**Kick-off: electric syringe dispenser for a robot's wrist**

Our customer rents out collaborative robot cells for gluing, sealing and greasing. It wants an electric dispenser that bolts to the wrist and empties disposable 30 and 55 cc barrels. Hirers knock the units about, and the barrels come from whichever supplier is cheapest. Units are repaired at a small depot.

**Fits**
- Robot flange: ISO 9409-1-50-4-M6. Tool cable: M8, eight-pole, 24 V, 14 W.
- Barrels: 22.5 mm bore, 25 to 26 mm outside. The flange has two ears with rounded ends and is 1 to 4.5 mm thick, up to 42 mm long and 27 mm wide. A filled barrel weighs 0.2 kg.

**Performance**
- 215 N on the piston at up to 10 mm/s. It must survive 400 N at a blocked needle.
- Dose steps of 3 µl or finer.
- Empties a 55 cc barrel in one stroke, and reports when either size is empty.
- Holds its position with the power off.
- With no barrel fitted, the return stroke must not squeeze a finger with more than 140 N (ISO/TS 15066).

**Room and mass**
- Up to 250 mm above the flange face, 110 mm out from the flange's axis and 70 mm front to back, without the mating cable.
- Above the flange face, keep clear of the wrist: 45 mm round its axis.
- At most 0.8 kg without a barrel.

**Hard use**
- Takes a 100 N knock from any side at its far end.
- Barrels are changed by hand, without tools. A tool may be used once when the make of barrel changes.
- The depot can renew worn drive parts without scrapping the motor, and can change the electronics without opening it.

**Business**
- 300 a year. Works cost under €600, with no more than €3,000 for tooling.

Processes and suppliers are open.

The designer's answer:

## What the barrel asks of the drive

A 22.5 mm bore has an area of 398 mm². So:

- 55 ml takes 138.3 mm of travel. I allow 143 mm between hard stops and 140 mm between end switches.
- 215 N gives 215 / 398 = 0.54 MPa, or 5.4 bar.
- 3 µl is 0.0075 mm of travel.

At a blocked needle, 400 N runs from the plunger up the column and back down to the barrel's flange. This loop closes inside the tool, so the wrist doesn't carry the 400 N.

## One slim column beside the wrist

| Layout | At the brief's limits | Verdict |
|---|---|---|
| Motor beside the screw, with a belt | A 42 mm motor and a 28 mm screw body (21 mm bearing, 3.5 mm walls) fill the whole 70 mm front to back | No slack, and adds a belt and pulleys |
| Motor on top, turning screw, nut on a push tube | 143 stroke + 16 nut + 10 bearings + 31 stator + 40 electronics = 240 mm; fits | Puts 0.29 kg of motor at the far end and adds a long tube |
| Screw straight through the motor | 31 + 45 + 150 = 226 mm above the flange | Chosen |

The column is 42.3 mm square and its axis is 76 mm from the flange's axis. That leaves 76 − 21.15 = 54.9 mm beside the wrist.

A ready-made through-screw motor costs less design work, but its nut is normally built in for life. I buy a frameless stator and rotor instead. Bracket and housing become the motor's end bells, and the nut becomes a separate wear part.

## Choosing the lead

The motor makes 200 steps a turn. A 1/4-20 Acme screw advances 1.27 mm a turn, so a step is 1.27 / 200 × 398 = 2.5 µl. The next coarser thread, 1/4-16, gives 3.2 µl and misses the target. I don't count on microsteps for accuracy under load.

- Lead angle: atan(1.27 / (π × 5.72)) = 4°. Greased bronze on stainless, at a friction of 0.12, has a friction angle of 7°, so the screw holds without current. Its efficiency is tan 4.05° / tan 11.1° = 36 %.
- Torque needed: 215 × 1.27 / (2π × 0.36) = 121 N mm; with drag in the guides, 0.13 N m.
- Torque available: the kit gives 0.5 N m with 1.5 A in both phases, a vector of 2.12 A. The board allows a peak of 1.06 A, hence 0.25 N m. The drive stalls near 0.25 / 0.13 × 215 = 413 N.
- Speed: 10 / 1.27 × 60 = 472 rpm.
- Power: 0.13 N m × 49.4 rad/s = 6.4 W at the shaft, plus 1.06² × 2.5 = 2.8 W in the coils.

No gearbox is needed. I count steps from a home switch. An encoder or another stall sensor, which costs money and room, is still to be added.

At full reach, 146 mm of screw and rod stand free below the guide bush. With the plunger guided by the barrel, the 4.8 mm thread root buckles at π² × 193,000 × 26 / 146² = 2.3 kN.

## Keeping a 0.1 mm air gap

The 25.8 mm rotor turns in a 26 mm bore. Each end bell has a 25.98 mm pilot that enters the stator, turned in one chucking with its bearing seat. A separate turned nose makes this possible below, since the bracket is awkward to swing in a lathe. The nose is bonded in, because a press fit would pinch the floating bearing.

A brass sleeve carries the rotor on a 6801 bearing below and a back-to-back pair of angular-contact bearings of the same size above. Dispensing pushes the nut up against a shoulder in the sleeve, and the pair against a shoulder in the housing. A 6801 there is best kept to about 230 N of thrust, a quarter of its static rating of some 0.9 kN, while the drive stalls at 413 N, or near 470 N with a friction of 0.10 in the thread. The pair is bought for 500 N, and costs more money and 5 mm of height. A single angular-contact bearing would let go of the rotor when the return stroke pulls it down. A wave washer under the lower bearing takes up the play with 15 N.

## A return stroke that spares fingers

The board limits the return to 0.40 A, or 0.094 N m. Alone, that would still close the plunger on the nose with about 155 N. So the guide bush has a thrust ring 0.35 mm below the rotor. A pull of over 25 N lands the rotor on it, and friction brakes the rotor. For each newton of squeeze, the thread and guides take 0.53 N mm, reckoned with 0.10 in the thread instead of 0.12, and the ring takes 0.05 × 6.25 = 0.31 N mm even at a friction of 0.05. The squeeze then stays near (94 + 25 × 0.31) / (0.53 + 0.31) = 121 N; 0.48 A would bring it to 144 N. Backing off a stall with 0.40 A is to be tested. The ring also keeps the washer from being flattened.

## Holding anybody's barrel

A fixed bayonet slot for 4.5 mm flanges would let a 1 mm flange drop by 3.5 mm, worth 1.4 ml. Two jaws with slotted holes are set once for each make instead. The gap over their lips runs from 0.6 to 5.0 mm. After that, a barrel goes in by hand with about a quarter turn, which a pin in each jaw ends. An O-ring on the nose, squeezed from 1.5 to 1.25 mm, centres the barrel and resists turning back.

Each jaw carries 200 N. At a friction of 0.15, its two M3 screws need 667 N of preload each; 1 N m of tightening gives about 1,670 N.

## Taking the knock

100 N at the top, 231 mm above the arm's mid-plane, gives 23.1 N m. Toward or away from the wrist, it bends the 28 × 10 mm arm with 23,100 / 467 = 49 MPa, and its root, thinned by the pocket for the windings, with about 60 MPa. From front or rear it twists the arm, with a shear stress of 23,100 / (0.26 × 28 × 10²) = 32 MPa. 6061-T6 yields near 275 MPa. At the column's foot, 22.6 N m pulls the farthest of the four M3 tie screws with about 22,600 / (2 × 36.5) = 310 N each; 1 N m of tightening covers that.

The cover enters the housing by 20 mm. There, 15 N m on a 37 mm square tube with 1.5 mm walls gives about 6 MPa.

## Pieces for 300 a year

An injection mould for the cover or a casting die for the housing would overrun the €3,000 tooling budget. The mechanical pieces that we make are therefore cut from stock or printed.

| Pieces | Material | Process and what it asks |
|---|---|---|
| Bracket, jaws | Aluminium 6061-T6, anodised | Milled in few set-ups; rounded inside corners |
| Housing | Same | Milled, then pilot and bearing seat turned together |
| Nose, plunger | Same | Turned |
| Cover | PA12 | Printed from powder; rails and slots come free, and the open foot drains |
| Rotor sleeve, spacer | Brass C360 | Turned |
| Drive nut | Phosphor bronze | Turned and tapped |
| Guide bush, stop tube | Acetal | Turned |
| Slider | Acetal | Milled; magnet staked in |
| Push rod | Stainless 303 | Turned; flats milled |
| Controller, sensor strip | FR4 | Etched and reflowed; through-hole headers soldered afterwards |

Bought: motor kit, rolled screw, bearings, wave washer, O-ring, connectors, thermal pad, pins, magnet and fasteners.

## Wires that never move

The controller lies above the upper bearings, with a hole for the screw. Its driver sheds heat through a silicone pad into a ledge of the housing. Eight wires come from the M8 connector and four from the motor, each set on its own plug. A stop tube keeps them off the screw and ends the stroke.

A slider on the screw's top runs between rails in the cover and keeps the screw from turning. Its magnet passes three Hall switches on an upright strip: home, 30 cc empty and 55 cc empty. The strip plugs into the controller, and no wire goes to the cover.

## Building it, and opening it at the depot

1. Bond the nose into the bracket; add O-ring, bush and wave washer. Set the stator on the pilot.
2. Press the rotor on its sleeve, then fit nut, spacer and bearings. Lower the rotor in.
3. Feed the motor leads through the housing, seat it and tighten four M3 tie screws.
4. Fit pad, controller, connector, plugs and stop tube.
5. Run in the greased screw; add rod, plunger and slider.
6. Plug in the strip, lower the cover, then fit the jaws.

The controller comes out from above with the tie screws still tight. For a worn nut the motor is opened, and a drift through the sleeve's neck pushes the nut out. Rotor and sleeve are kept.

## Check against the brief

| Target | Verdict |
|---|---|
| Robot flange, M8 cable | Met: four 6.6 mm holes on a 50 mm circle, 31.5 mm centring bore; eight-pole M8 plug for 1.5 A, of which 0.6 A is used |
| Barrels, flange 1 to 4.5 mm | Met: gap 0.6 to 5.0 mm; 28 mm between the lips for 26 mm barrels and 27 mm flanges, 42.3 mm between the jaws for 42 mm, a 22 mm nose for the 22.5 mm bore; 0.2 kg is small beside 400 N |
| 215 N at 10 mm/s | To be tested at the limited dispensing current; 0.13 of 0.25 N m used before that limit |
| Survive 400 N | By calculation the screw holds (2.3 kN), as do the jaw screws (783 of 1,670 N at a 470 N stall) and tie screws (118 N each). The upper pair of bearings is bought for 500 N of thrust, against 413 N at a stall and near 470 N with 0.10 in the thread, plus the washer's 15 N. That leaves 3 % on a guessed friction, so a higher rating or a lower current limit must be settled first. Repeated stalls are to be tested |
| 3 µl | Met: 2.5 µl a full step |
| 55 cc in one stroke, empty signals | Travel met: 55.7 ml between switches. A full barrel empties completely only if its piston starts within 1.7 mm of the home position, so each make is to be tested. Missed for deeper pistons: the stroke must grow, by an amount still to be measured; 250 − 226 = 24 mm is free for a taller cover and a longer screw and sensor strip. A shallower piston reaches the barrel's end before the 55 cc switch trips, so the controller reports an empty barrel from steps counted for each make, and the 30 cc switch, passed at 140 − 63 = 77 mm, checks the count in a 55 cc barrel. A 30 cc barrel takes 75.4 mm, so with a shallower piston nothing checks its count. Steps lost at a blocked needle would bring the signal early, so a stall must be sensed and followed by homing |
| Hold without power | Met by calculation: a friction angle of 7°, or 5.9° with 0.10 in the thread, against a lead angle of 4°; under vibration, to be tested |
| 140 N on a finger | Estimated 121 N; to be tested |
| 250 / 110 / 70 mm | Met: 226 / 97 / 63 mm |
| 45 mm round the wrist's axis | Met: 54.9 mm |
| 0.8 kg | Estimated 0.72 kg; to be weighed |
| 24 V, 14 W | 9.2 W plus the board's losses at 215 N; to be tested. At 1.06 A, a needle that blocks at full speed would bring 0.25 × 49.4 + 2.8 = 15.2 W, so the current limit must respect the 14 W too |
| 100 N knock | Bracket (about 60 MPa) and cover (6 MPa) hold by calculation; the housing's 2.4 mm rim, which the cover's foot levers against, is to be tested |
| Barrel change by hand | Met; a hex key only for a new make |
| Depot repairs | Met, as above |
| €600, €3,000 tooling | Not costed; quotes for 300 a year are needed. Stock-cut and printed pieces and no gearbox serve it; the stall sensor and barrel switch will add to the cost |

Still open, or left out on purpose:

- The drive is open-loop, so a blocked needle isn't sensed and steps may be lost until the next homing. An encoder or another stall sensor has to be added. At 413 N the barrel holds 413 / 398 = 1.04 MPa, or 10.4 bar, and could burst, so the controller limits the dispensing current to suit each make's rated pressure, reckoned with 0.10 in the thread.
- At its home switch the plunger stands 30.8 mm inside the barrel, so the piston must start at least that deep. The customer must name its makes; a piston that sits higher needs a shorter plunger.
- Going down without a barrel, the plunger can push with 413 N, or near 470 N with a friction of 0.10 in the thread. The cell's risk assessment must cover that. A switch at the nose must sense the barrel and block the way down without one; room for it and its lead has to be found.
- There is no stop button; the robot's stop has to cut the 24 V, which the customer must confirm for its robots.
- The shaft has no seal. The barrel's piston keeps the fluid in.

I haven't yet put the barrel switch, the stall sensor or the longer stroke into the model that follows, and I won't release it until all three are in.

design.py (build123d, millimetres) builds the pieces and their assembly, and ends with product, the parts list, where each made piece names the folder of its shop programs. Its other words: bodies: what moves as one, the first standing still; joins: how the copies of a body hold; joints: a tree, each at 0 in the pose drawn; holds_by: the pair that keeps a setting, or hand, or load; flexible: thin and springy; stops: copies that meet at the end of a range; couples: gears, screws, belts and cables; cables: drawn only; order: each copy with the way it comes from, and how far; show: about six seconds of the product at work; stands: false if it is held, hung or bolted down; mounted: what a wall, door or bench holds; set: formed after fitting; part_of: the larger machine; yearly: how many are made in a year; spec: the ratings, loads, sizes and flows of such a product; drives: what moves each axis; tools: tool points with their payload; tolerances: datums, sizes and fits that matter, by piece. Part 1 of 2:

FILE: design.py
"""Electric syringe dispenser for a robot's wrist, for barrels of 30 and 55 cc.

A frameless hybrid stepper turns a nut inside its rotor. The lead screw runs through it, kept from
turning by a slider in the cover, and pushes the plunger into the barrel that two jaws hold.
Bracket and housing are the motor's end bells. Heights count from the top of the bracket.
"""
import math

from build123d import *


COLUMN, COLUMN_CORNER = 42.3, 4
LEAD_IN = 0.4  # chamfer of bores, seats and shaft ends
PITCH = {2.5: 0.45, 3: 0.5, 4: 0.7}  # ISO 261 coarse threads
CLEAR = {2.5: 2.7, 3: 3.4, 4: 4.2}  # their clearance holes
DRILL_PAST = 1.2  # a tap drill goes this much deeper than its thread

# Stator of the motor kit, NEMA 17
STACK, STACK_D, STACK_H, STACK_BORE = 42, 49.5, 31, 26
PACKS, PACK_LINE = 18, 0.15  # packs of laminations, and the line between two
TIE_PITCH, TIE_HOLE = 31, 3.2  # NEMA 17 hole square
TIES = [(x * TIE_PITCH / 2, y * TIE_PITCH / 2) for x, y in ((1, 1), (-1, 1), (-1, -1), (1, -1))]
POLES, POLE_W, POLE_SPAN, POLE_TEETH = 8, 4.5, 39, 6
SHOE_R, YOKE_R = 14.4, 18.3  # a pole runs between these
TOOTH_GAP, TOOTH_DEPTH = 0.9, 0.6
LINER, LINER_RIM, LINER_DEPTH = 0.4, 2.7, 15  # coil insulators
COIL_W, COIL_END = 10.8, 2.6
TERMINAL_W, TERMINAL_T, TERMINAL_POST = 12, 0.8, 0.4
COIL_ROOM, COIL_ROOM_R = 37.2, 3  # octagonal room for the end windings
PILOT_D, PILOT_H, PILOT_LEAD_IN = STACK_BORE - 0.02, 2, 0.3  # each end bell enters the stator's bore, turned with its bearing's seat

# Rotor of the motor kit, which comes stacked, pinned, bonded and ground true to its bore
ROTOR_D, ROTOR_BORE, ROTOR_TEETH = 25.8, 13, 50  # an air gap of 0.1
CAP_H, CAP_RECESS = 6.25, 0.75
RING_D, RING_BORE, RING_H = 22, 13.5, 2  # magnet rings
INDEX_D, INDEX_R = 2, 9  # two pins clock the caps; a quarter turn is twelve teeth and a half
PAIR_H = 2 * (CAP_H - CAP_RECESS) + RING_H
ROTOR_Z = STACK_H / 2 - PAIR_H

# Rotor shaft and bearings
BEARING_BORE, BEARING_D, BEARING_W, INNER_RING_D = 12, 21, 5, 14.9  # 6801
BALL_CIRCLE, BALL_D = 16.5, 2.4
WAVE_D, WAVE_BORE, WAVE_T, WAVE_H = 20.6, 17.4, 0.25, 1.1
BEARING_IN = 1  # each bearing reaches so far into the stack
LOWER_BEARING_Z, UPPER_BEARING_Z = BEARING_IN - BEARING_W, STACK_H - BEARING_IN
UPPER_PAIR_W = 2 * BEARING_W  # two angular-contact bearings of the 6801's size, back to back, take the plunger's thrust
SLEEVE_L = UPPER_BEARING_Z + UPPER_PAIR_W - LOWER_BEARING_Z
JOURNAL_D, CAP_SEAT_D = BEARING_BORE + 0.01, ROTOR_BORE + 0.03  # k5 in the bearings; within 0.005 in the caps' H7
COLLAR_D, COLLAR_H = 14.8, ROTOR_Z - BEARING_IN  # collar above the rotor, spacer below it
SPACER_BORE = 12.1
NUT_SEAT, NUT_L, NUT_Z = 9.5, 16, 16  # H7, from the sleeve's lower end
NUT_D, NUT_LEAD_IN = NUT_SEAT + 0.03, (0.3, 1)  # js7, pressed in
SLEEVE_NECK, SLEEVE_MOUTH = 7.5, 9.7  # a drift through the neck pushes a worn nut out; the mouth holds grease

# Lead screw, 1/4-20 Acme, and what it carries
SCREW_D, SCREW_ROOT, LEAD, SCREW_L = 6.35, 4.8, 25.4 / 20, 200  # from its lower shoulder to the slider
FLANK, NUT_BORE = 14.5, 5.1  # Acme form, and the core of the nut's thread
STUD_L, TONGUE_W = 6.5, 4.2  # M4 ends; two flats under the upper one pass through the slider
STROKE, OUT = 143, 8  # the whole travel, and how far the plunger stands out
ROD_D = 6
ROD_L, ROD_THREAD, ROD_MOUTH = 32, 8, 1  # the mouth clears the run-out of the screw's stud
ROD_FLATS, ROD_FLATS_Z, ROD_FLATS_L = 5, 15, 6.5  # spanner flats
RELIEF_D, RELIEF_W = 3, 1.5  # thread relief of the rod's stud
PLUNGER_D, PLUNGER_L, PLUNGER_TIP_D, PLUNGER_TAPER, PLUNGER_CROWN = 21.8, 18, 21, 6, 0.7
SLIDER_L, SLIDER_W, SLIDER_H, SLIDER_CORNER = 24, 12, 12, 1
KEY_L, KEY_W = 9.5, TONGUE_W + 0.1
GROOVE_W, GROOVE_DEPTH, GROOVE_RIB = 3.2, 2.4, 1.6  # a rib in the cover lets the slider in one way round only
SADDLE_W, SADDLE_Z = 12.5, 6  # room for the lock nut and its socket
MAGNET_D, MAGNET_H, MAGNET_SEAT, MAGNET_SINK = 4, 3, 4.05, 0.8
STAKE_D, STAKE_MOUTH = 5, 3.3  # the hot punch, and the lip that it leaves over the magnet

# Bracket, with an ISO 9409-1-50-4-M6 pad
BRACKET_T, ARM_W, ARM_BLEND, ARM_ROOT = 10, 28, 20, 1.6
PAD_X, PAD_D, PAD_BORE, PAD_CHAMFER = 76, 63, 31.5, 1  # the H7 bore takes the centring ring, which is fitted with the flange's dowel and screws
PAD_CIRCLE, PAD_HOLE, PAD_SINK_D, PAD_SINK = 50, 6.6, 10.5, 6
DOWEL_D, DOWEL_DEPTH = 6, 6  # H7
LOWER_COIL_ROOM = 3
NOSE_SEAT_D, NOSE_SEAT_Z, NOSE_HOLE = 26, -8, 22.2
TIE_THREAD = 6

# Nose: lower bearing carrier, and spigot for the barrel's 22.5 mm bore
NOSE_D, NOSE_TIP_D, NOSE_TAPER, NOSE_TIP_Z = 22, 21.3, 4, -21.3
NOSE_MOUTH, BUSH_SEAT, BUSH_SEAT_Z = 7, 10, -19
NOSE_PILOT_H = 1.8  # shorter than the housing's, to clear the rotor when it lands
ORING_BORE, ORING_CORD, ORING_GROOVE, ORING_Z = 20, 1.5, 2, -15  # squeezed 17 % by the barrel, it centres it and holds 0.25 N m or more
BUSH_D, BUSH_BORE, BUSH_L, BUSH_FLANGE_D, BUSH_FLANGE_T = 9.95, 6.55, 13.5, 20.8, 1.5
BUSH_TOP = LOWER_BEARING_Z - WAVE_H
ROTOR_FLOAT = 0.35  # room for the stack's scatter; pulled down by over 25 N, the rotor lands on the bush's thrust ring, which spares the wave washer
THRUST_RING_D, THRUST_RING_H = 14.5, WAVE_H - ROTOR_FLOAT

# Jaws: the barrel's flange, to 42 long, 27 wide and 1 to 4.5 thick, turns its ears onto their lips
JAW_T, JAW_TOP, JAW_BOTTOM, JAW_EDGE = 5, 0.4, -19.3, 0.8
JAW_FACET, JAW_FACET_ANGLE, JAW_BEVEL = 1.5, 30, 2.5  # the lower front edge: a shallow facet, then 45 degrees
LIP_GAP, LIP_Z, RAMP_L, RAMP_H = 28, -14.3, 3, 2.2
LIP_BEVEL, LIP_BEVEL_ANGLE = 2, 30  # lifts the side of an ear onto the lip
# A pin ends the quarter turn, which goes the way that a Luer needle is tightened; it enters the bracket as the jaw is raised
STOP_AT, STOP_D, STOP_L, STOP_HOLE, STOP_HOLE_DEPTH = (11.2, -16.3), 2, 8, 2.6, 2.7
STOP_SEAT = STOP_D - 0.02  # H7, from an undersize reamer: the ISO 2338 m6 pin is tight in every jaw
JAW_SCREW_PITCH, JAW_SCREW_Z, JAW_THREAD = 18, -5, 7
SLOT_Z, SLOT_TRAVEL, SLOT_SINK_W, SLOT_SINK = -6.5, 4, 6, 3
JAW_SCREW_X = (-JAW_SCREW_PITCH / 2, JAW_SCREW_PITCH / 2)
LIP_REACH = (COLUMN - LIP_GAP) / 2
STOP_IN_JAW = (STOP_AT[0], STOP_AT[1] + COLUMN / 2, JAW_BOTTOM)

# Housing; its heights count from the top of the stator
HOUSING_H = 45
ROOM, ROOM_R, FLOOR = 37.5, 4.25, 14
UPPER_COIL_ROOM, HUB_D = 9, 26.6
UPPER_SEAT = PILOT_H + UPPER_PAIR_W - BEARING_IN  # its depth from the pilot's end
SHOULDER_D, SHOULDER_RELIEF = 18.5, 2  # the shoulder bears on the outer ring only
LEAD_SLOT_L, LEAD_SLOT_W, LEAD_SLOT_Y = 13, 5.2, 16  # the motor's plug passes here
POST_H, POST_X, POST_Y, POST_W = 3.5, 14, 7, 6  # the board stands on two posts, tapped through from the motor's side
POSTS = [(POST_X, POST_Y), (-POST_X, -POST_Y)]
LEDGE_X, LEDGE_GAP = -7, 0.8  # the driver's heat enters this ledge
PORT_Z = 33.2
PORT_PLAY, PORT_HOLE_R = 0.05, 1.6  # a D-shaped hole keeps the M8 plug from turning
COVER_SCREW_PITCH, COVER_SCREW_DOWN, COVER_SINK_D = 18, 5, 6.8  # ISO 10642 M3
COVER_SCREW_X = (-COVER_SCREW_PITCH / 2, COVER_SCREW_PITCH / 2)
TUBE_D, TUBE_BORE, TUBE_SEAT, TUBE_FOOT_D, TUBE_FOOT = 10.4, 7, 8.6, 8.55, 4.5
BEAD_D, BEAD_RAMP, BEAD_LAND = 8.85, 0.5, 0.2  # springs out under the floor; its ramp lets go to pliers
TUBE_NECK = FLOOR + BEARING_IN - UPPER_PAIR_W - SHOULDER_RELIEF + 0.05

# Cover; its heights count from the top of the housing
COVER_H = 150
COVER_WALL = 1.5
RECESS_W, RECESS_FOOT, RECESS_TOP, RECESS_DEPTH = 28, 18, 144, 3
SPIGOT, SPIGOT_H, SPIGOT_ROOT = ROOM - 0.5, 20, 4  # deep enough to bear a knock on the cover's top
WINDOW_W, WINDOW_Z, PORT_NOTCH_W, PORT_NOTCH_Z = 24, -10, 14, -5
INSERT_D, INSERT_L, INSERT_BOSS = 4, 6, 8
GUIDE_PLAY, GUIDE_Z, RAIL_T, RAIL_X, RAIL_Y, STRIP_RIB = 0.3, -6.5, 1.3, 9, 4.2, 2

# M8 x 1 panel plug, eight pins, IEC 61076-2-104
PORT_D, PORT_BORE, PORT_OUT, PORT_DEPTH = 8, 6.5, 8.5, 6.5
PORT_FLAT = 3.6  # from the axis, along the underside of the thread
PORT_FLANGE_D, PORT_FLANGE_T, PORT_TAIL = 11, 2, 4.5
PORT_NUT, PORT_NUT_T, PORT_NUT_COLLAR, PORT_NUT_H, PORT_NUT_TURN = 11, 2, 9.6, 3, 34
PIN_D, PIN_CIRCLE, PIN_L, PIN_TAIL = 0.6, 4.1, 5, 0.7
# By number, looking at the pins: 1 and 2 flank the key at the bottom, 5 is at the top, 8 in the middle
PINS = {n: (PIN_CIRCLE / 2 * math.sin((5 - n) * math.tau / 7), PIN_CIRCLE / 2 * math.cos((5 - n) * math.tau / 7)) for n in range(1, 8)} | {8: (0, 0)}
# The wrist's tool socket, in the order of the board's header: pin, signal, colour; the lead's straight run and the height of its last bend
WRIST = [(5, "+24V", "grey", 3.5, 15.5), (8, "GND", "red", 6, 16), (7, "IN0", "blue", 6.5, 9.5), (6, "IN1", "pink", 5, 17),
         (4, "OUT0", "yellow", 2, 11.5), (3, "OUT1", "green", 5, 10.5), (2, "RS485_B", "brown", 2, 15.5), (1, "RS485_A", "white", 7, 13.5)]

# Boards
BOARD, BOARD_T, BOARD_CORNER, BOARD_HOLE = 36, 1.6, 3, 11
NOTCH_W, NOTCH_Y, NOTCH_R = 10, 14.6, 1  # the motor's leads pass the board here
DRIVER_AT, THERMAL_PAD, THERMAL_PAD_T = (-12.2, 3), 8, 1
STRIP_L, STRIP_W, STRIP_T, STRIP_X, STRIP_TIP = 166.5, 11, 1, -15.3, 3
STRIP_PLAY, STRIP_FUNNEL = 0.25, 0.6  # the cover slides over the strip
FOOT_H, FOOT_W = 10.5, 15.8  # the strip's foot reaches aside to its socket
# A Hall switch trips 4.4 before the magnet is over it, and 1.5 before the stop: 140 lie between them, and 55 cc take 138.3
SENSOR_REACH, SENSOR_AHEAD = 4.4, 1.5
SHORT_BARREL = 63  # a 30 cc barrel is empty so much sooner
# Board-to-board pair, 2 x 2 square pins: an angled header on the strip, an upright socket on the controller
GRID, SQUARE_PIN, PIN_OUT, PIN_BACK, PIN_LEG, PIN_HOLE, SOCKET_H = 2.54, 0.64, 6, 1.5, 2.3, 1, 7.4
SOCKET_AT = (STRIP_X + STRIP_T + GRID, -13.1)
HEADER_LEGS_AT = (1.5 * GRID + PIN_BACK, -SOCKET_AT[1])
# JST headers: ways, pitch, length, width, height, height with the plug
GH8, PH4 = (8, 1.25, 13.25, 4.25, 4.05, 7.3), (4, 2, 9.9, 4.5, 6, 8)
HEADER_WALL, HEADER_FLOOR, HEADER_KEY, PLUG_GRIP = 0.5, 1.2, 0.8, 0.03
TOOL_HEADER_AT, MOTOR_HEADER_AT = (13.3, -6.5), (0, 8.7)
MOTOR_PIN_Y, MOTOR_PIN_HOLE, MOTOR_PIN_D, MOTOR_PIN_L = 0.55, 0.75, 0.64, 3.4
TOOL_WIRE, MOTOR_WIRE = 0.9, 1.2

# Heights in the column
COVER_Z = STACK_H + HOUSING_H
FLOOR_Z = STACK_H + FLOOR
BOARD_Z = FLOOR_Z + POST_H
BOARD_TOP = BOARD_Z + BOARD_T
PLUNGER_Z = NOSE_TIP_Z - OUT
MOUNT_Z = PLUNGER_L - PLUNGER_Z  # the bracket's top above the plunger's face
SCREW_Z = PLUNGER_Z + ROD_L
SLIDER_Z = SCREW_Z + SCREW_L
TUBE_H = SLIDER_Z - (STROKE - OUT) - FLOOR_Z
STRIP_Z = BOARD_TOP + SOCKET_H
HOUSING_WALL = (COLUMN - ROOM) / 2

UP = (Align.CENTER, Align.CENTER, Align.MIN)
DOWN = (Align.CENTER, Align.CENTER, Align.MAX)
CUT = Mode.SUBTRACT


def octagon(size, corner):
    with BuildSketch() as shape:
        Rectangle(size, size)
        chamfer(shape.vertices(), corner)
    return shape.sketch


def coil_room():
    with BuildSketch() as shape:
        RegularPolygon(COIL_ROOM / 2, POLES, major_radius=False, rotation=180 / POLES)
        fillet(shape.vertices(), COIL_ROOM_R)
    return shape.sketch


def half_section(points):
    """The (radius, height) outline of a round piece, ready to revolve about Z."""
    with BuildSketch(Plane.XZ) as shape:
        with BuildLine():
            Polyline(*points, close=True)
        make_face()
    return shape.sketch


def tapped_hole(d, depth):
    """A blind thread with its chamfer and the tap drill's run-on, at the current locations."""
    CounterSinkHole(d / 2, d / 2 + 0.2, depth, counter_sink_angle=90)
    Hole((d - PITCH[d]) / 2, depth + DRILL_PAST)


def seat(d, depth):
    """A bore with its lead-in, at the current locations."""
    Hole(d / 2, depth)
    Cone(d / 2, d / 2 + LEAD_IN, LEAD_IN, align=DOWN, mode=CUT)


def ring(outside, bore, height):
    with BuildPart() as part:
        Cylinder(outside / 2, height, align=UP)
        Hole(bore / 2)
    return part.part


def row(header):
    ways, pitch = header[:2]
    return [(k - (ways - 1) / 2) * pitch for k in range(ways)]


# ---------------------------------------------------------------- frame

def bracket_outline(root=ARM_ROOT):
    with BuildSketch() as shape:
        add(octagon(COLUMN, (COLUMN - ARM_W) / 2))
        with Locations((PAD_X / 2, 0)):
            Rectangle(PAD_X, ARM_W)
        with Locations((PAD_X, 0)):
            Circle(PAD_D / 2)
        fillet(shape.vertices().filter_by_position(Axis.X, COLUMN, PAD_X), ARM_BLEND)
        fillet(shape.vertices().filter_by_position(Axis.X, COLUMN / 2 - 1, COLUMN / 2 + 1), root)
    return shape.sketch


def make_bracket():
    with BuildPart() as bracket:
        extrude(bracket_outline(), amount=-BRACKET_T)
        # The motor's lower end bell
        extrude(coil_room(), amount=-LOWER_COIL_ROOM, mode=CUT)
        with Locations((0, 0, -LOWER_COIL_ROOM)):
            seat(NOSE_SEAT_D, -NOSE_SEAT_Z - LOWER_COIL_ROOM)
        Hole(NOSE_HOLE / 2)
        with Locations(*TIES):
            tapped_hole(3, TIE_THREAD)
        # Threads for both jaws
        for side in (-1, 1):
            with Locations(Plane((0, side * COLUMN / 2, JAW_SCREW_Z), x_dir=(1, 0, 0), z_dir=(0, side, 0))):
                with Locations(*[(x, 0) for x in JAW_SCREW_X]):
                    tapped_hole(3, JAW_THREAD)
        # Room for the jaws' stop pins
        with Locations(*[(side * STOP_AT[0], side * STOP_AT[1], -BRACKET_T) for side in (-1, 1)]):
            Cylinder(STOP_HOLE / 2, STOP_HOLE_DEPTH, align=UP, mode=CUT)
        # ISO 9409-1-50-4-M6: the screws go in from below, the robot's flange lies on top
        with Locations(Plane((PAD_X, 0, -BRACKET_T), x_dir=(1, 0, 0), z_dir=(0, 0, -1))):
            CounterSinkHole(PAD_BORE / 2, PAD_BORE / 2 + PAD_CHAMFER, counter_sink_angle=90)
            with PolarLocations(PAD_CIRCLE / 2, 4, start_angle=45):
                CounterBoreHole(PAD_HOLE / 2, PAD_SINK_D / 2, PAD_SINK)
        with Locations((PAD_X, 0)):
            seat(PAD_BORE, BRACKET_T / 2)
        with Locations((PAD_X + PAD_CIRCLE / 2, 0)):
            seat(DOWEL_D, DOWEL_DEPTH)
    return bracket.part


# The nose's outside, from the motor's end to the barrel's, and its inside likewise
NOSE_OUTSIDE = [
    (PILOT_D / 2 - PILOT_LEAD_IN, NOSE_PILOT_H), (PILOT_D / 2, NOSE_PILOT_H - PILOT_LEAD_IN),
    (PILOT_D / 2, NOSE_SEAT_Z + LEAD_IN), (PILOT_D / 2 - LEAD_IN, NOSE_SEAT_Z),
    (NOSE_D / 2, NOSE_SEAT_Z), (NOSE_D / 2, NOSE_TIP_Z + NOSE_TAPER), (NOSE_TIP_D / 2, NOSE_TIP_Z)]
NOSE_INSIDE = [
    (BEARING_D / 2 + LEAD_IN, NOSE_PILOT_H), (BEARING_D / 2, NOSE_PILOT_H - LEAD_IN), (BEARING_D / 2, BUSH_TOP - BUSH_FLANGE_T),
    (BUSH_SEAT / 2 + LEAD_IN, BUSH_TOP - BUSH_FLANGE_T), (BUSH_SEAT / 2, BUSH_TOP - BUSH_FLANGE_T - LEAD_IN),
    (BUSH_SEAT / 2, BUSH_SEAT_Z), (NOSE_MOUTH / 2, BUSH_SEAT_Z), (NOSE_MOUTH / 2, NOSE_TIP_Z)]


def make_nose():
    with BuildPart() as nose:
        revolve(half_section(NOSE_OUTSIDE + NOSE_INSIDE[::-1]), Axis.Z)
        with Locations((0, 0, ORING_Z - ORING_GROOVE / 2)):
            add(ring(NOSE_D + 1, ORING_BORE, ORING_GROOVE), mode=CUT)
    return nose.part


def make_o_ring():
    with BuildPart() as o_ring:
        Torus((ORING_BORE + ORING_CORD) / 2, ORING_CORD / 2)
    return o_ring.part


def make_guide_bush():  # steadies the extended screw; the wave washer stands on its flange and keeps it in
    with BuildPart() as bush:
        Cylinder(BUSH_D / 2, BUSH_L, align=UP)
        chamfer(bush.edges().sort_by(Axis.Z)[0], LEAD_IN)
        with Locations((0, 0, BUSH_L)):
            Cylinder(BUSH_FLANGE_D / 2, BUSH_FLANGE_T, align=DOWN)
        with Locations((0, 0, BUSH_L + THRUST_RING_H)):
            Cylinder(THRUST_RING_D / 2, THRUST_RING_H, align=DOWN)
            seat(BUSH_BORE, BUSH_L)
        with Locations(Location((0, 0, 0), (180, 0, 0))):
            seat(BUSH_BORE, BUSH_L / 2)
    return bush.part


def jaw_outline():
    """Seen from the front; y is the height."""
    with BuildSketch() as shape:
        with Locations((0, (JAW_TOP + JAW_BOTTOM) / 2)):
            Rectangle(ARM_W, JAW_TOP - JAW_BOTTOM)
        chamfer(shape.vertices(), JAW_EDGE)
    return shape.sketch


LIP_TOP = [(-ARM_W / 2, LIP_Z - RAMP_H), (-ARM_W / 2 + RAMP_L, LIP_Z), (ARM_W / 2, LIP_Z)]
LIP_BEVEL_H = LIP_BEVEL * math.tan(math.radians(LIP_BEVEL_ANGLE))
FACET_DEPTH = JAW_FACET * math.tan(math.radians(JAW_FACET_ANGLE))


def make_jaw():
    """The face that lies on the bracket is y = 0; the lip points to +y."""
    with BuildPart() as jaw:
        with BuildSketch(Plane.XZ.offset(-LIP_REACH)):
            add(jaw_outline())
        extrude(amount=LIP_REACH + JAW_T)
        chamfer(jaw.faces().sort_by(Axis.Y)[0].edges(), JAW_EDGE - 0.1)
        chamfer(jaw.faces().sort_by(Axis.Y)[-1].edges().sort_by(Axis.Z)[0], JAW_EDGE - 0.1)
        with BuildSketch(Plane.XZ):  # what stays is the lip, with a ramp where the ear comes in
            Polygon(*LIP_TOP, (ARM_W / 2, JAW_TOP), (-ARM_W / 2, JAW_TOP), align=None)
        extrude(amount=-LIP_REACH, mode=CUT)
        with BuildSketch(Plane.YZ):
            Polygon((-JAW_T, JAW_BOTTOM + JAW_BEVEL + JAW_FACET), (-JAW_T, JAW_BOTTOM),
                    (-JAW_T + FACET_DEPTH + JAW_BEVEL, JAW_BOTTOM), (-JAW_T + FACET_DEPTH, JAW_BOTTOM + JAW_BEVEL), align=None)
            Polygon((LIP_REACH - LIP_BEVEL, LIP_Z), (LIP_REACH, LIP_Z - LIP_BEVEL_H), (LIP_REACH, LIP_Z), align=None)
        extrude(amount=ARM_W, both=True, mode=CUT)
        for width, depth in ((SLOT_SINK_W, SLOT_SINK), (CLEAR[3], JAW_T)):
            with BuildSketch(Plane.XZ.offset(JAW_T)):
                with Locations(*[(x, SLOT_Z) for x in JAW_SCREW_X]):
                    SlotCenterToCenter(SLOT_TRAVEL, width, rotation=90)
            extrude(amount=-depth, mode=CUT)
        with Locations(STOP_IN_JAW):  # H7
            Cylinder(STOP_SEAT / 2, STOP_L, align=UP, mode=CUT)
    return jaw.part


def room_outline(posts=False, ledge=False):
    """The housing's pocket: clear at the top, round the board's posts lower down, and round the ledge at the floor."""
    with BuildSketch() as shape:
        Rectangle(ROOM, ROOM)
        if posts:
            for x, y in POSTS:
                SlotCenterPoint((2 * x, y), (x, y), POST_W, mode=CUT)
        if ledge:
            with Locations((LEDGE_X - ROOM / 2, 0)):
                RectangleRounded(ROOM, 2 * POST_Y + POST_W, POST_W / 2, mode=CUT)
        fillet([v for v in shape.vertices() if abs(abs(v.X) - ROOM / 2) < 0.01], ROOM_R)
    return shape.sketch


def port_hole():
    """The hole for the M8 plug's thread and its flat, seen from the front."""
    with BuildSketch() as shape:
        Circle(PORT_D / 2 + PORT_PLAY)
        with Locations((0, -PORT_FLAT - PORT_PLAY)):
            Rectangle(PORT_D, PORT_D, align=(Align.CENTER, Align.MAX), mode=CUT)
        fillet(shape.vertices().group_by(Axis.Y)[0], PORT_HOLE_R)
    return shape.sketch


def make_housing():
    with BuildPart() as housing:
        extrude(octagon(COLUMN, COLUMN_CORNER), amount=HOUSING_H)
        # The motor's upper end bell
        extrude(coil_room(), amount=UPPER_COIL_ROOM, mode=CUT)
        Cylinder(HUB_D / 2, UPPER_COIL_ROOM, align=UP)
        Cylinder(PILOT_D / 2, PILOT_H, align=DOWN)
        chamfer(housing.faces().sort_by(Axis.Z)[0].edges(), PILOT_LEAD_IN)
        with Locations(Location((0, 0, -PILOT_H), (180, 0, 0))):
            seat(BEARING_D, UPPER_SEAT)
            Hole(SHOULDER_D / 2, UPPER_SEAT + SHOULDER_RELIEF)
        # The room for the electronics
        for outline, z in ((room_outline(), FLOOR + POST_H), (room_outline(posts=True), FLOOR + POST_H - LEDGE_GAP),
                           (room_outline(posts=True, ledge=True), FLOOR)):
            extrude(Plane.XY.offset(z) * outline, amount=HOUSING_H, dir=(0, 0, 1), mode=CUT)
        chamfer(housing.faces().sort_by(Axis.Z)[-1].inner_wires()[0].edges(), LEAD_IN)
        with Locations((0, 0, FLOOR)):
            seat(TUBE_SEAT, FLOOR)
            with Locations(*TIES):
                Hole(CLEAR[3] / 2, FLOOR)
        with Locations(*[(x, y, FLOOR + POST_H) for x, y in POSTS]):
            tapped_hole(2.5, FLOOR + POST_H - UPPER_COIL_ROOM)
        with BuildSketch(Plane.XY.offset(UPPER_COIL_ROOM)):
            with Locations((0, LEAD_SLOT_Y)):
                SlotOverall(LEAD_SLOT_L, LEAD_SLOT_W)
        extrude(amount=FLOOR - UPPER_COIL_ROOM, mode=CUT)
        # The M8 plug in front, the cover's screws behind
        with BuildSketch(Plane.XZ.offset(COLUMN / 2)):
            with Locations((0, PORT_Z)):
                add(port_hole())
        extrude(amount=-HOUSING_WALL - 1, mode=CUT)
        with Locations(*[Plane((x, COLUMN / 2, HOUSING_H - COVER_SCREW_DOWN), z_dir=(0, 1, 0)) for x in COVER_SCREW_X]):
            CounterSinkHole(CLEAR[3] / 2, COVER_SINK_D / 2, HOUSING_WALL + 1, counter_sink_angle=90)
    return housing.part


# The stop tube's outside, from the tip of its foot to its top
TUBE_OUTSIDE = [
    (TUBE_FOOT_D / 2 - 0.2, -TUBE_FOOT), (BEAD_D / 2, -TUBE_NECK - BEAD_RAMP - BEAD_LAND), (BEAD_D / 2, -TUBE_NECK - BEAD_RAMP),
    (TUBE_FOOT_D / 2, -TUBE_NECK), (TUBE_FOOT_D / 2, 0), (TUBE_D / 2, 0), (TUBE_D / 2, TUBE_H)]


def make_stop_tube():  # ends the stroke and keeps the wires off the screw
    with BuildPart() as tube:
        revolve(half_section([(0, -TUBE_FOOT), *TUBE_OUTSIDE, (0, TUBE_H)]), Axis.Z)
        with Locations((0, 0, TUBE_H)):
            seat(TUBE_BORE, TUBE_H + TUBE_FOOT)
    return tube.part


def make_cover():
    half, top = COLUMN / 2, COVER_H - COVER_WALL
    guide_x, guide_y = SLIDER_L / 2 + GUIDE_PLAY, SLIDER_W / 2 + GUIDE_PLAY
    slot_x, slot_t, slot_w = STRIP_X + STRIP_T / 2, STRIP_T + 2 * STRIP_PLAY, STRIP_W + 2 * STRIP_PLAY
    with BuildPart() as cover:
        extrude(octagon(COLUMN, COLUMN_CORNER), amount=COVER_H)
        with BuildSketch():
            RectangleRounded(SPIGOT, SPIGOT, ROOM_R)
        extrude(amount=-SPIGOT_H)
        chamfer(cover.faces().sort_by(Axis.Z)[0].edges(), 2 * LEAD_IN)
        with BuildSketch(Plane.XY.offset(SPIGOT_ROOT)):
            add(octagon(COLUMN, COLUMN_CORNER))
            offset(amount=-COVER_WALL, kind=Kind.INTERSECTION)
        extrude(amount=top - SPIGOT_ROOT, mode=CUT)
        with BuildSketch(Plane.XY.offset(SPIGOT_ROOT)):
            RectangleRounded(SPIGOT - 2 * COVER_WALL, SPIGOT - 2 * COVER_WALL, ROOM_R - COVER_WALL)
        extrude(amount=-SPIGOT_ROOT - SPIGOT_H, mode=CUT)
        # The sloping recess with the wall behind it
        with BuildSketch(Plane.YZ):
            Polygon((half, RECESS_FOOT), (half, top), (half - RECESS_DEPTH - COVER_WALL, top),
                    (half - RECESS_DEPTH - COVER_WALL, RECESS_TOP), (half - COVER_WALL, RECESS_FOOT), align=None)
            mirror(about=Plane.YZ)
        extrude(amount=RECESS_W / 2 + COVER_WALL, both=True)
        with BuildSketch(Plane.YZ):
            Polygon((half, RECESS_FOOT), (half, RECESS_TOP), (half - RECESS_DEPTH, RECESS_TOP), align=None)
            mirror(about=Plane.YZ)
        extrude(amount=RECESS_W / 2, both=True, mode=CUT)
        # Four rails for the slider's corners
        for z0, z1, wall in ((GUIDE_Z, SPIGOT_ROOT, SPIGOT / 2 - COVER_WALL), (SPIGOT_ROOT, top, half - COVER_WALL)):
            with BuildSketch(Plane.XY.offset(z0)):
                Polygon((RAIL_X, guide_y), (guide_x, guide_y), (guide_x, RAIL_Y), (guide_x + RAIL_T, RAIL_Y), (guide_x + RAIL_T, guide_y),
                        (wall, guide_y), (wall, guide_y + RAIL_T), (RAIL_X, guide_y + RAIL_T), align=None)
                mirror(about=Plane.XZ)
                mirror(about=Plane.YZ)
                with Locations(((STRIP_X - wall) / 2, 0)):  # backs the sensor strip
                    Rectangle(wall + STRIP_X, STRIP_RIB)
                with Locations(*[((STRIP_X - guide_x) / 2, side * (guide_y + RAIL_Y) / 2) for side in (-1, 1)]):  # and these hold its edges
                    Rectangle(-STRIP_X - guide_x, guide_y - RAIL_Y)
            extrude(amount=z1 - z0)
        with BuildSketch(Plane.XY.offset(GUIDE_Z)):
            Rectangle(2 * (guide_x + LEAD_IN), 2 * (guide_y + 2 * LEAD_IN))
        extrude(amount=2, taper=25, mode=CUT)  # the slider's lead-in
        with Locations((SPIGOT / 2 - COVER_WALL, 0, GUIDE_Z)):  # the rib for the slider's groove
            Box(SPIGOT / 2 - COVER_WALL - SLIDER_L / 2 + GROOVE_DEPTH - 2 * LEAD_IN, GROOVE_RIB, SPIGOT_ROOT - GUIDE_Z, align=(Align.MAX, Align.CENTER, Align.MIN))
        with Locations((slot_x, 0, GUIDE_Z)):  # the sensor strip's slot, and its funnel
            Box(slot_t, slot_w, top - GUIDE_Z, align=UP, mode=CUT)
        with BuildSketch(Plane.XY.offset(GUIDE_Z)):
            with Locations((slot_x - STRIP_FUNNEL / 2, 0)):
                Rectangle(slot_t + 3 * STRIP_FUNNEL, slot_w + 2 * STRIP_FUNNEL)
        extrude(amount=4, taper=20, mode=CUT)
        with Locations((0, 0, WINDOW_Z)):  # room for the leads, front and rear
            Box(WINDOW_W, COLUMN, SPIGOT_H, align=DOWN, mode=CUT)
        with Locations((0, -half, PORT_NOTCH_Z)):  # clears the M8 plug's flange
            Box(PORT_NOTCH_W, 2 * (HOUSING_WALL + 2 * COVER_WALL), SPIGOT_H, align=DOWN, mode=CUT)
        # Two bosses lie on the housing's rear wall and take the inserts
        with Locations(*[Plane((x, ROOM / 2, -COVER_SCREW_DOWN), x_dir=(1, 0, 0), z_dir=(0, 1, 0)) for x in COVER_SCREW_X]):
            Cylinder(INSERT_BOSS / 2, INSERT_L + 1, align=DOWN)
            Hole(INSERT_D / 2, INSERT_L + 1)
    return cover.part


# ---------------------------------------------------------------- motor kit

def make_stator():
    pitch = 360 / ROTOR_TEETH
    with BuildPart() as stator:
        with BuildSketch():
            Rectangle(STACK, STACK)
            Circle(STACK_D / 2, mode=Mode.INTERSECT)
            RegularPolygon(YOKE_R, POLES, major_radius=False, rotation=180 / POLES, mode=CUT)
            shoe = SHOE_R * math.tan(math.radians(POLE_SPAN / 2))
            with PolarLocations(0, POLES):
                Polygon((0, 0), (SHOE_R, -shoe), (SHOE_R, -POLE_W / 2), (YOKE_R + 1, -POLE_W / 2),
                        (YOKE_R + 1, POLE_W / 2), (SHOE_R, POLE_W / 2), (SHOE_R, shoe), align=None)
            Circle(STACK_BORE / 2, mode=CUT)
            for gap in range(POLE_TEETH - 1):
                with PolarLocations(STACK_BORE / 2, POLES, start_angle=(gap + 1 - POLE_TEETH / 2) * pitch):
                    Rectangle(2 * TOOTH_DEPTH, TOOTH_GAP, mode=CUT)
            with Locations(*TIES):
                Circle(TIE_HOLE / 2, mode=CUT)
        extrude(amount=STACK_H)
        with Locations((0, 0, STACK_H), Location((0, 0, 0), (180, 0, 0))):  # lead-ins for the rotor and the pilots
            Cone(STACK_BORE / 2 - PILOT_LEAD_IN, STACK_BORE / 2 + PILOT_LEAD_IN, 2 * PILOT_LEAD_IN, align=DOWN, mode=CUT)
        for plane in (Plane.XZ, Plane.YZ):  # the lines between the packs, on all four flats
            with BuildSketch(plane):
                with Locations((0, STACK_H / 2)):
                    with GridLocations(STACK, STACK_H / PACKS, 2, PACKS - 1):
                        RegularPolygon(PACK_LINE, 4)
            extrude(amount=STACK / 2, both=True, mode=CUT)
    return stator.part


def make_insulator():  # lines the slots from one end of the stack
    with BuildPart() as insulator:
        with BuildSketch(Plane.XY.offset(-LINER_DEPTH)):
            RegularPolygon(YOKE_R, POLES, major_radius=False, rotation=180 / POLES)
            RegularPolygon(YOKE_R - LINER, POLES, major_radius=False, rotation=180 / POLES, mode=CUT)
            with PolarLocations(SHOE_R + LINER / 2, POLES):
                Rectangle(LINER, COIL_W)
        extrude(amount=LINER_DEPTH + LINER_RIM)
        with BuildSketch(Plane.XY.offset(-LINER_DEPTH)):
            with PolarLocations((SHOE_R + YOKE_R) / 2, POLES):
                Rectangle(YOKE_R - SHOE_R, POLE_W + 2 * LINER)
        extrude(amount=LINER_DEPTH + LINER)
        with BuildSketch():
            with PolarLocations((SHOE_R + YOKE_R) / 2, POLES):
                Rectangle(YOKE_R - SHOE_R + 1, POLE_W)
        extrude(amount=-LINER_DEPTH, mode=CUT)
    return insulator.part


def make_coil():  # wound on the pole at +x
    with BuildPart() as coil:
        with BuildSketch(Plane.YZ.offset(SHOE_R + LINER)):
            with Locations((0, STACK_H / 2)):
                RectangleRounded(COIL_W, STACK_H + 2 * COIL_END, COIL_END)
                Rectangle(POLE_W + 2 * LINER, STACK_H + 2 * LINER, mode=CUT)
        extrude(amount=YOKE_R - SHOE_R - 2 * LINER)
    return coil.part


def make_terminal_plate():  # joins the coils into two phases
    with BuildPart() as plate:
        Box(TERMINAL_W, YOKE_R - SHOE_R, TERMINAL_T, align=UP)
        with Locations(*[(x, 0, TERMINAL_T) for x in row(PH4)]):
            Cylinder(MOTOR_WIRE / 2 + 0.1, TERMINAL_POST, align=UP)
    return plate.part


def make_rotor_cap():
    with BuildPart() as cap:
        with BuildSketch():
            Circle(ROTOR_D / 2)
            with PolarLocations(ROTOR_D / 2, ROTOR_TEETH):
                Rectangle(2 * TOOTH_DEPTH, TOOTH_GAP, mode=CUT)
            Circle(ROTOR_BORE / 2, mode=CUT)
        extrude(amount=CAP_H)
        with Locations((0, 0, CAP_H)):
            Hole(RING_D / 2, CAP_RECESS)
        with PolarLocations(INDEX_R, 4):
            Hole(INDEX_D / 2)
        revolve(half_section([(ROTOR_D / 2 - LEAD_IN, 0), (ROTOR_D / 2 + LEAD_IN, 0), (ROTOR_D / 2 + LEAD_IN, 2 * LEAD_IN)]), Axis.Z, mode=CUT)
    return cap.part


def make_rotor_magnet():  # magnetised along its axis
    with BuildPart() as magnet:
        add(ring(RING_D, RING_BORE, RING_H))
        with PolarLocations(INDEX_R, 2):
            Hole(INDEX_D / 2)
    return magnet.part


# ---------------------------------------------------------------- rotor shaft

# The sleeve's outside: from its lower end up to the collar, and from its upper end down to it
COLLAR_Z = SLEEVE_L - UPPER_PAIR_W - COLLAR_H
CAP_SEAT_Z = BEARING_W + COLLAR_H + 0.1
SLEEVE_LOWER = [(JOURNAL_D / 2 - LEAD_IN, 0), (JOURNAL_D / 2, LEAD_IN), (JOURNAL_D / 2, CAP_SEAT_Z),
                (CAP_SEAT_D / 2, CAP_SEAT_Z + 1), (CAP_SEAT_D / 2, COLLAR_Z), (COLLAR_D / 2, COLLAR_Z)]
SLEEVE_UPPER = [(JOURNAL_D / 2 - LEAD_IN, SLEEVE_L), (JOURNAL_D / 2, SLEEVE_L - LEAD_IN),
                (JOURNAL_D / 2, SLEEVE_L - UPPER_PAIR_W), (COLLAR_D / 2, SLEEVE_L - UPPER_PAIR_W)]
# Its bore, from the lower end to the nut's thrust shoulder
SLEEVE_BORE = [(SLEEVE_MOUTH / 2 + LEAD_IN, 0), (SLEEVE_MOUTH / 2, LEAD_IN), (SLEEVE_MOUTH / 2, NUT_Z - 0.5), (NUT_SEAT / 2, NUT_Z), (NUT_SEAT / 2, NUT_Z + NUT_L)]


def make_rotor_sleeve():
    neck = [(SLEEVE_NECK / 2, SLEEVE_L), (SLEEVE_NECK / 2, NUT_Z + NUT_L)]
    with BuildPart() as sleeve:
        revolve(half_section(SLEEVE_LOWER + SLEEVE_UPPER[::-1] + neck + SLEEVE_BORE[::-1]), Axis.Z)
    return sleeve.part


# The nut's outside, from the end that goes in first
NUT_OUTSIDE = [(NUT_D / 2 - NUT_LEAD_IN[0], NUT_L), (NUT_D / 2, NUT_L - NUT_LEAD_IN[1]), (NUT_D / 2, 0)]


def make_drive_nut():  # bronze, tapped 1/4-20 Acme and greased; it grows with heat as the screw does
    with BuildPart() as nut:
        revolve(half_section([(0, NUT_L), *NUT_OUTSIDE, (0, 0)]), Axis.Z)
        with Locations((0, 0, NUT_L), Location((0, 0, 0), (180, 0, 0))):
            CounterSinkHole(SCREW_D / 2, SCREW_D / 2 + 0.2, counter_sink_angle=90)
    return nut.part


def make_rotor_spacer():
    return ring(COLLAR_D, SPACER_BORE, COLLAR_H)


def make_bearing_inner():
    with BuildPart() as inner:
        add(ring(INNER_RING_D, BEARING_BORE, BEARING_W))
        with Locations((0, 0, BEARING_W / 2)):
            Torus(BALL_CIRCLE / 2, BALL_D / 2 + 0.02, mode=CUT)
    return inner.part


def make_bearing_outer():  # with its balls and shields
    with BuildPart() as outer:
        Cylinder(BEARING_D / 2, BEARING_W, align=UP)
        Hole(WAVE_BORE / 2)
        with Locations((0, 0, BEARING_W / 2)):
            Cylinder(WAVE_BORE / 2, BEARING_W - 0.6)
            Hole(INNER_RING_D / 2 + 0.05)
            Torus(BALL_CIRCLE / 2, BALL_D / 2)
    return outer.part


def make_wave_washer():  # three waves at their working height
    rise, turns = (WAVE_H - WAVE_T) / 2, [math.radians(a) for a in range(0, 360, 10)]
    rims = [Edge.make_spline([(d / 2 * math.cos(a), d / 2 * math.sin(a), rise * (1 + math.cos(3 * a))) for a in turns], periodic=True)
            for d in (WAVE_BORE, WAVE_D)]
    with BuildPart() as washer:
        extrude(Face.make_surface_from_curves(*rims), amount=WAVE_T, dir=(0, 0, 1))
    return washer.part


# ---------------------------------------------------------------- screw and plunger

def acme_groove():
    """Four turns of a right-handed groove, half a lead wide on the pitch line."""
    inside, outside, pitch_line = SCREW_ROOT / 2, SCREW_D / 2 + 0.1, (SCREW_D - LEAD / 2) / 2
    root, mouth = [LEAD / 4 + (r - pitch_line) * math.tan(math.radians(FLANK)) for r in (inside, outside)]
    with BuildPart() as groove:
        sweep(half_section([(inside, -root), (outside, -mouth), (outside, mouth), (inside, root)]),
              path=Edge.make_helix(LEAD, 4 * LEAD, inside), is_frenet=True)
    return groove.part


def make_lead_screw():  # rolled through, so the thread runs out at both shoulders
    shoulder = SCREW_L + SADDLE_Z
    groove = acme_groove()
    with BuildPart() as screw:
        with Locations((0, 0, shoulder / 2)):
            Cylinder(SCREW_D / 2, shoulder + 16 * LEAD)
        with Locations(*[(0, 0, k * LEAD) for k in range(-2, int(shoulder / LEAD) + 2, 4)]):
            add(groove, mode=CUT)
        split(bisect_by=Plane.XY)
        split(bisect_by=Plane.XY.offset(shoulder), keep=Keep.BOTTOM)
        with Locations(*[(0, side * (TONGUE_W + SCREW_D) / 2, SCREW_L) for side in (-1, 1)]):
            Box(2 * SCREW_D, SCREW_D, 2 * SADDLE_Z, align=UP, mode=CUT)
        Cylinder(4 / 2, STUD_L, align=DOWN)
        with Locations((0, 0, shoulder)):
            Cylinder(4 / 2, STUD_L, align=UP)
        chamfer([screw.edges().sort_by(Axis.Z)[k] for k in (0, -1)], LEAD_IN)
    return screw.part


def make_push_rod():
    """Its shoulder on the plunger is z = 0."""
    with BuildPart() as rod:
        Cylinder(ROD_D / 2, ROD_L, align=UP)
        Cylinder(RELIEF_D / 2, RELIEF_W, align=DOWN)
        with Locations((0, 0, -RELIEF_W)):
            Cylinder(4 / 2, STUD_L - RELIEF_W, align=DOWN)
        chamfer(rod.edges().sort_by(Axis.Z)[0], LEAD_IN)
        with Locations((0, 0, ROD_L)):
            tapped_hole(4, ROD_THREAD)
            Hole(CLEAR[4] / 2, ROD_MOUTH)
        with Locations(*[(0, side * (ROD_FLATS + ROD_D) / 2, ROD_FLATS_Z) for side in (-1, 1)]):
            Box(ROD_D, ROD_D, ROD_FLATS_L, mode=CUT)
    return rod.part


CROWN_R = (PLUNGER_TIP_D ** 2 / 4 + PLUNGER_CROWN ** 2) / (2 * PLUNGER_CROWN)


def make_plunger():
    """Its top is z = 0; it fits a barrel of 22.5 mm bore."""
    rim = PLUNGER_CROWN - PLUNGER_L
    with BuildPart() as plunger:
        with BuildSketch(Plane.XZ):
            with BuildLine():
                Polyline((0, -PLUNGER_L), (0, 0), (PLUNGER_D / 2, 0), (PLUNGER_D / 2, rim + PLUNGER_TAPER), (PLUNGER_TIP_D / 2, rim))
                RadiusArc((PLUNGER_TIP_D / 2, rim), (0, -PLUNGER_L), CROWN_R)
            make_face()
        revolve(axis=Axis.Z)
        tapped_hole(4, ROD_THREAD)
    return plunger.part


def slider_outline():
    with BuildSketch() as shape:
        Rectangle(SLIDER_L, SLIDER_W)
        chamfer(shape.vertices(), SLIDER_CORNER)
    return shape.sketch


def make_slider(staked=True):  # keeps the screw from turning; the nut tightens on the screw's shoulder, not on the plastic
    with BuildPart() as slider:
        extrude(slider_outline(), amount=SLIDER_H)
        chamfer(slider.edges().filter_by(Axis.Z, reverse=True), LEAD_IN)
        with BuildSketch():
            with Locations((SLIDER_L / 2, 0)):
                SlotOverall(2 * GROOVE_DEPTH, GROOVE_W)
        extrude(amount=SLIDER_H, mode=CUT)
        with Locations((0, 0, SADDLE_Z)):
            Box(SADDLE_W, 2 * SLIDER_W, SLIDER_H, align=UP, mode=CUT)
        with BuildSketch():
            SlotOverall(KEY_L, KEY_W)
        extrude(amount=SADDLE_Z, mode=CUT)
        chamfer(slider.faces().sort_by(Axis.Z)[0].inner_wires()[0].edges(), LEAD_IN)
        with Locations(Plane((-SLIDER_L / 2, 0, SLIDER_H / 2), z_dir=(-1, 0, 0))):
            if staked:
                CounterBoreHole(STAKE_MOUTH / 2, STAKE_D / 2, MAGNET_SINK / 2, MAGNET_SINK)
                with Locations((0, 0, -MAGNET_SINK)):
                    Cylinder(MAGNET_SEAT / 2, MAGNET_H, align=DOWN, mode=CUT)
            else:
                seat(MAGNET_SEAT, MAGNET_SINK + MAGNET_H)
    return slider.part


def make_magnet():
    with BuildPart() as magnet:
        Cylinder(MAGNET_D / 2, MAGNET_H, align=UP)
        chamfer(magnet.edges().filter_by(GeomType.CIRCLE), 0.15)
    return magnet.part


# ---------------------------------------------------------------- electrics

def board_outline():
    with BuildSketch() as shape:
        add(octagon(BOARD, BOARD_CORNER))
        with Locations((0, BOARD / 2)):
            RectangleRounded(NOTCH_W, BOARD - 2 * NOTCH_Y, NOTCH_R, mode=CUT)
        Circle(BOARD_HOLE / 2, mode=CUT)
    return shape.sketch


def make_controller_board():
    with BuildPart() as board:
        extrude(board_outline(), amount=BOARD_T)
        with Locations(*POSTS):
            Hole(CLEAR[2.5] / 2)
        with Locations(*[(MOTOR_HEADER_AT[0] + x, MOTOR_HEADER_AT[1] + MOTOR_PIN_Y) for x in row(PH4)]):
            Hole(MOTOR_PIN_HOLE / 2)
    return board.part


def strip_outline():
    """x is the height above the socket; y points to the front."""
    with BuildSketch() as shape:
        Rectangle(STRIP_L, STRIP_W, align=(Align.MIN, Align.CENTER))
        Rectangle(FOOT_H, FOOT_W, align=(Align.MIN, Align.MIN))
        chamfer(shape.vertices().group_by(Axis.X)[-1], STRIP_TIP)
        fillet(shape.vertices().filter_by_position(Axis.X, 1, FOOT_H + 1), NOTCH_R)
    return shape.sketch


def make_sensor_strip():  # stands on the controller; a Hall switch for home, and one for the end of each size of barrel
    with BuildPart() as strip:
        extrude(strip_outline(), amount=STRIP_T)
        with Locations(HEADER_LEGS_AT), GridLocations(GRID, GRID, 2, 2):
            Hole(PIN_HOLE / 2)
    return strip.part


def make_strip_header():  # z = 0 is the strip's face, and the pins point to -x
    with BuildPart() as header:
        Box(GRID, 2 * GRID, 2 * GRID, align=(Align.MIN, Align.CENTER, Align.MIN))
        for tier in (0, 1):
            leg, height = (tier + 1) * GRID + PIN_BACK, (tier + 0.5) * GRID
            with GridLocations(0, GRID, 1, 2):
                with Locations((-PIN_OUT, 0, height)):
                    Box(PIN_OUT + leg, SQUARE_PIN, SQUARE_PIN, align=(Align.MIN, Align.CENTER, Align.CENTER))
                with Locations((leg, 0, -PIN_LEG)):
                    Box(SQUARE_PIN, SQUARE_PIN, PIN_LEG + height + SQUARE_PIN / 2, align=UP)
    return header.part


def make_strip_socket():  # its contacts grip the pins
    way = SQUARE_PIN - PLUG_GRIP
    with BuildPart() as socket:
        Box(2 * GRID, 2 * GRID, SOCKET_H, align=UP)
        with Locations((0, 0, SOCKET_H)), GridLocations(GRID, GRID, 2, 2):
            Box(way, way, PIN_OUT + 0.5, align=DOWN, mode=CUT)
            Cone(way / 4, 1.5 * way, way, align=DOWN, mode=CUT)
    return socket.part


def make_thermal_pad():
    with BuildPart() as pad:
        Box(THERMAL_PAD, THERMAL_PAD, THERMAL_PAD_T, align=UP)
    return pad.part


def plug_section(header, grip=0):
    """The plug's section, with the two ribs that key it and hold it by friction."""
    length, width = header[2] - 2 * HEADER_WALL, header[3] - 2 * HEADER_WALL
    with BuildSketch() as shape:
        Rectangle(length, width)
        with Locations(*[(x, -width / 2) for x in (row(header)[0], row(header)[-1])]):
            Rectangle(HEADER_KEY, HEADER_WALL + 2 * grip)
    return shape.sketch


def make_header(header, legs=False):
    length, width, height = header[2:5]
    with BuildPart() as part:
        Box(length, width, height, align=UP)
        extrude(Plane.XY.offset(HEADER_FLOOR) * plug_section(header), amount=height, dir=(0, 0, 1), mode=CUT)
        if legs:
            with Locations(*[(x, MOTOR_PIN_Y) for x in row(header)]):
                Cylinder(MOTOR_PIN_D / 2, MOTOR_PIN_L, align=DOWN)
    return part.part

def make_plug(header, wire):
    length, width, height, mated = header[2:]
    with BuildPart() as plug:
        extrude(Plane.XY.offset(HEADER_FLOOR) * plug_section(header, PLUG_GRIP), amount=mated - HEADER_FLOOR, dir=(0, 0, 1))
        with Locations((0, 0, mated)):
            Box(length, width - 2 * HEADER_WALL, HEADER_KEY, align=DOWN)
            with Locations(*[(x, 0) for x in row(header)]):
                Hole(wire / 2 + 0.05, 1)
    return plug.part


def make_port_shell():
    """z = 0 is the housing's outer face."""
    with BuildPart() as shell:
        with Locations((0, 0, PORT_OUT)):
            Cylinder(PORT_D / 2, PORT_OUT + HOUSING_WALL + PORT_TAIL, align=DOWN)
        chamfer(shell.edges().sort_by(Axis.Z)[-1], LEAD_IN)
        with Locations((0, 0, -HOUSING_WALL)):
            Cylinder(PORT_FLANGE_D / 2, PORT_FLANGE_T, align=DOWN)
        with Locations((0, -PORT_FLAT, -HOUSING_WALL)):
            Box(PORT_D, PORT_D, HOUSING_WALL + PORT_OUT, align=(Align.CENTER, Align.MAX, Align.MIN), mode=CUT)
        Hole(PORT_BORE / 2)
    return shell.part


def make_port_insert():  # lines the shell and carries the pins and the coding key
    back = -HOUSING_WALL - PORT_TAIL
    with BuildPart() as insert:
        with Locations((0, 0, back)):
            Cylinder(PORT_BORE / 2, PORT_OUT - back - 0.2, align=UP)
        with BuildSketch(Plane.XY.offset(PORT_OUT)):
            Circle(PORT_BORE / 2 - 0.3)
            with Locations((0, -PORT_BORE / 2)):
                Rectangle(1, 1.8, mode=CUT)
        extrude(amount=-PORT_DEPTH, mode=CUT)
        with Locations(*PINS.values()):
            Hole(PIN_D / 2)
    return insert.part


def make_port_pin():
    with BuildPart() as pin:
        with Locations((0, 0, PORT_OUT - PORT_DEPTH + PIN_L)):
            Cylinder(PIN_D / 2, PORT_OUT - PORT_DEPTH + PIN_L + HOUSING_WALL + PORT_TAIL + PIN_TAIL, align=DOWN)
        fillet(pin.edges().sort_by(Axis.Z)[-1], PIN_D / 3)
    return pin.part


def hexagon_nut(flats, thickness, thread, collar, height):
    """A hexagon with chamfered corners, and a round collar on it."""
    with BuildPart() as nut:
        with BuildSketch():
            RegularPolygon(flats / 2, 6, major_radius=False)
        extrude(amount=thickness)
        revolve(half_section([(flats / 2, thickness), (flats, thickness), (flats, thickness - flats / 4)]), Axis.Z, mode=CUT)
        Cylinder(collar / 2, height, align=UP)
        chamfer(nut.edges().sort_by(Axis.Z)[-1], LEAD_IN)
        Hole(thread / 2)
    return nut.part


def make_port_nut():
    return hexagon_nut(PORT_NUT, PORT_NUT_T, PORT_D, PORT_NUT_COLLAR, PORT_NUT_H)


# ---------------------------------------------------------------- fasteners

def make_cap_screw(d, length):  # ISO 4762
    head, key = {2.5: (4.5, 2), 3: (5.5, 2.5)}[d]
    with BuildPart() as screw:
        Cylinder(head / 2, d, align=UP)
        Cylinder(d / 2, length, align=DOWN)
        chamfer([screw.edges().sort_by(Axis.Z)[k] for k in (0, -1)], d / 10)
        with BuildSketch(Plane.XY.offset(d)):
            RegularPolygon(key / 2, 6, major_radius=False, rotation=30)
        extrude(amount=-0.55 * d, mode=CUT)
    return screw.part


def make_countersunk_screw():  # ISO 10642 M3 x 8
    with BuildPart() as screw:
        revolve(half_section([(0, 0), (3.36, 0), (1.5, -1.86), (1.5, -7.7), (1.2, -8), (0, -8)]), Axis.Z)
        with BuildSketch():
            RegularPolygon(1, 6, major_radius=False)
        extrude(amount=-1.3, mode=CUT)
    return screw.part


def make_dowel(d, length):
    with BuildPart() as dowel:
        Cylinder(d / 2, length, align=UP)
        chamfer(dowel.edges().filter_by(GeomType.CIRCLE), d / 10)
    return dowel.part


def make_threaded_insert():
    with BuildPart() as insert:
        Cylinder(INSERT_D / 2, INSERT_L, align=DOWN)
        Hole(3 / 2)
    return insert.part


WASHER_T = 0.8


def make_washer():  # ISO 7089 M4
    return ring(9, 4.3, WASHER_T)


def make_lock_nut():  # ISO 10511 M4
    return hexagon_nut(7, 3.2, 4, 6.6, 5)


# ---------------------------------------------------------------- places

def at(x=0, y=0, z=0):
    return Pos(x, y, MOUNT_Z + z)


def point(x, y, z):
    return [x, y, MOUNT_Z + z]


FLIP, FRONT, REAR = Rot(180, 0, 0), Rot(90, 0, 0), Rot(-90, 0, 0)
PORT_PLACE = at(0, -COLUMN / 2, STACK_H + PORT_Z) * FRONT
TOOL_PLACE = at(*TOOL_HEADER_AT, BOARD_TOP) * Rot(0, 0, 90)
MOTOR_PLACE = at(*MOTOR_HEADER_AT, BOARD_TOP)
STRIP_PLACE = Location(Plane(point(STRIP_X, 0, STRIP_Z), x_dir=(0, 0, 1), z_dir=(1, 0, 0)))
STAGGER = Rot(0, 0, 90)  # on the pins, north and south caps stand half a tooth apart
CAP_PLACES = [at(z=ROTOR_Z), at(z=ROTOR_Z + PAIR_H) * STAGGER * FLIP, at(z=ROTOR_Z + PAIR_H) * STAGGER, at(z=ROTOR_Z + 2 * PAIR_H) * FLIP]
TERMINAL_Y, TERMINAL_Z = (SHOE_R + YOKE_R) / 2, STACK_H + LINER_RIM


def lead(d, colour, corners):
    """A wire along straight runs, bent at each corner to just over three diameters."""
    corners = [Vector(*point(*c)) for c in corners]
    ways = [(b - a).normalized() for a, b in zip(corners, corners[1:])]
    stations = [(corners[0], ways[0])]
    for corner, before, after in zip(corners[1:], ways, ways[1:]):
        back = 3.15 * d * math.tan(math.radians(before.get_angle(after) / 2))
        stations += [(corner - before * back, before), (corner + after * back, after)]
    stations.append((corners[-1], ways[-1]))
    return {"d": d, "finish": colour + " plastic", "through": [["frame", list(p), list(way)] for p, way in stations]}


def tool_leads():
    tail, top = -ROOM / 2 + PORT_TAIL + PIN_TAIL, BOARD_TOP + GH8[5] - 1
    for (number, _, colour, run, height), along in zip(WRIST, row(GH8)):
        x, z, end = PINS[number][0], STACK_H + PORT_Z + PINS[number][1], (TOOL_HEADER_AT[0], TOOL_HEADER_AT[1] + along)
        yield lead(TOOL_WIRE, colour, [(x, tail, z), (x, tail + run, z), (*end, BOARD_TOP + height), (*end, top)])
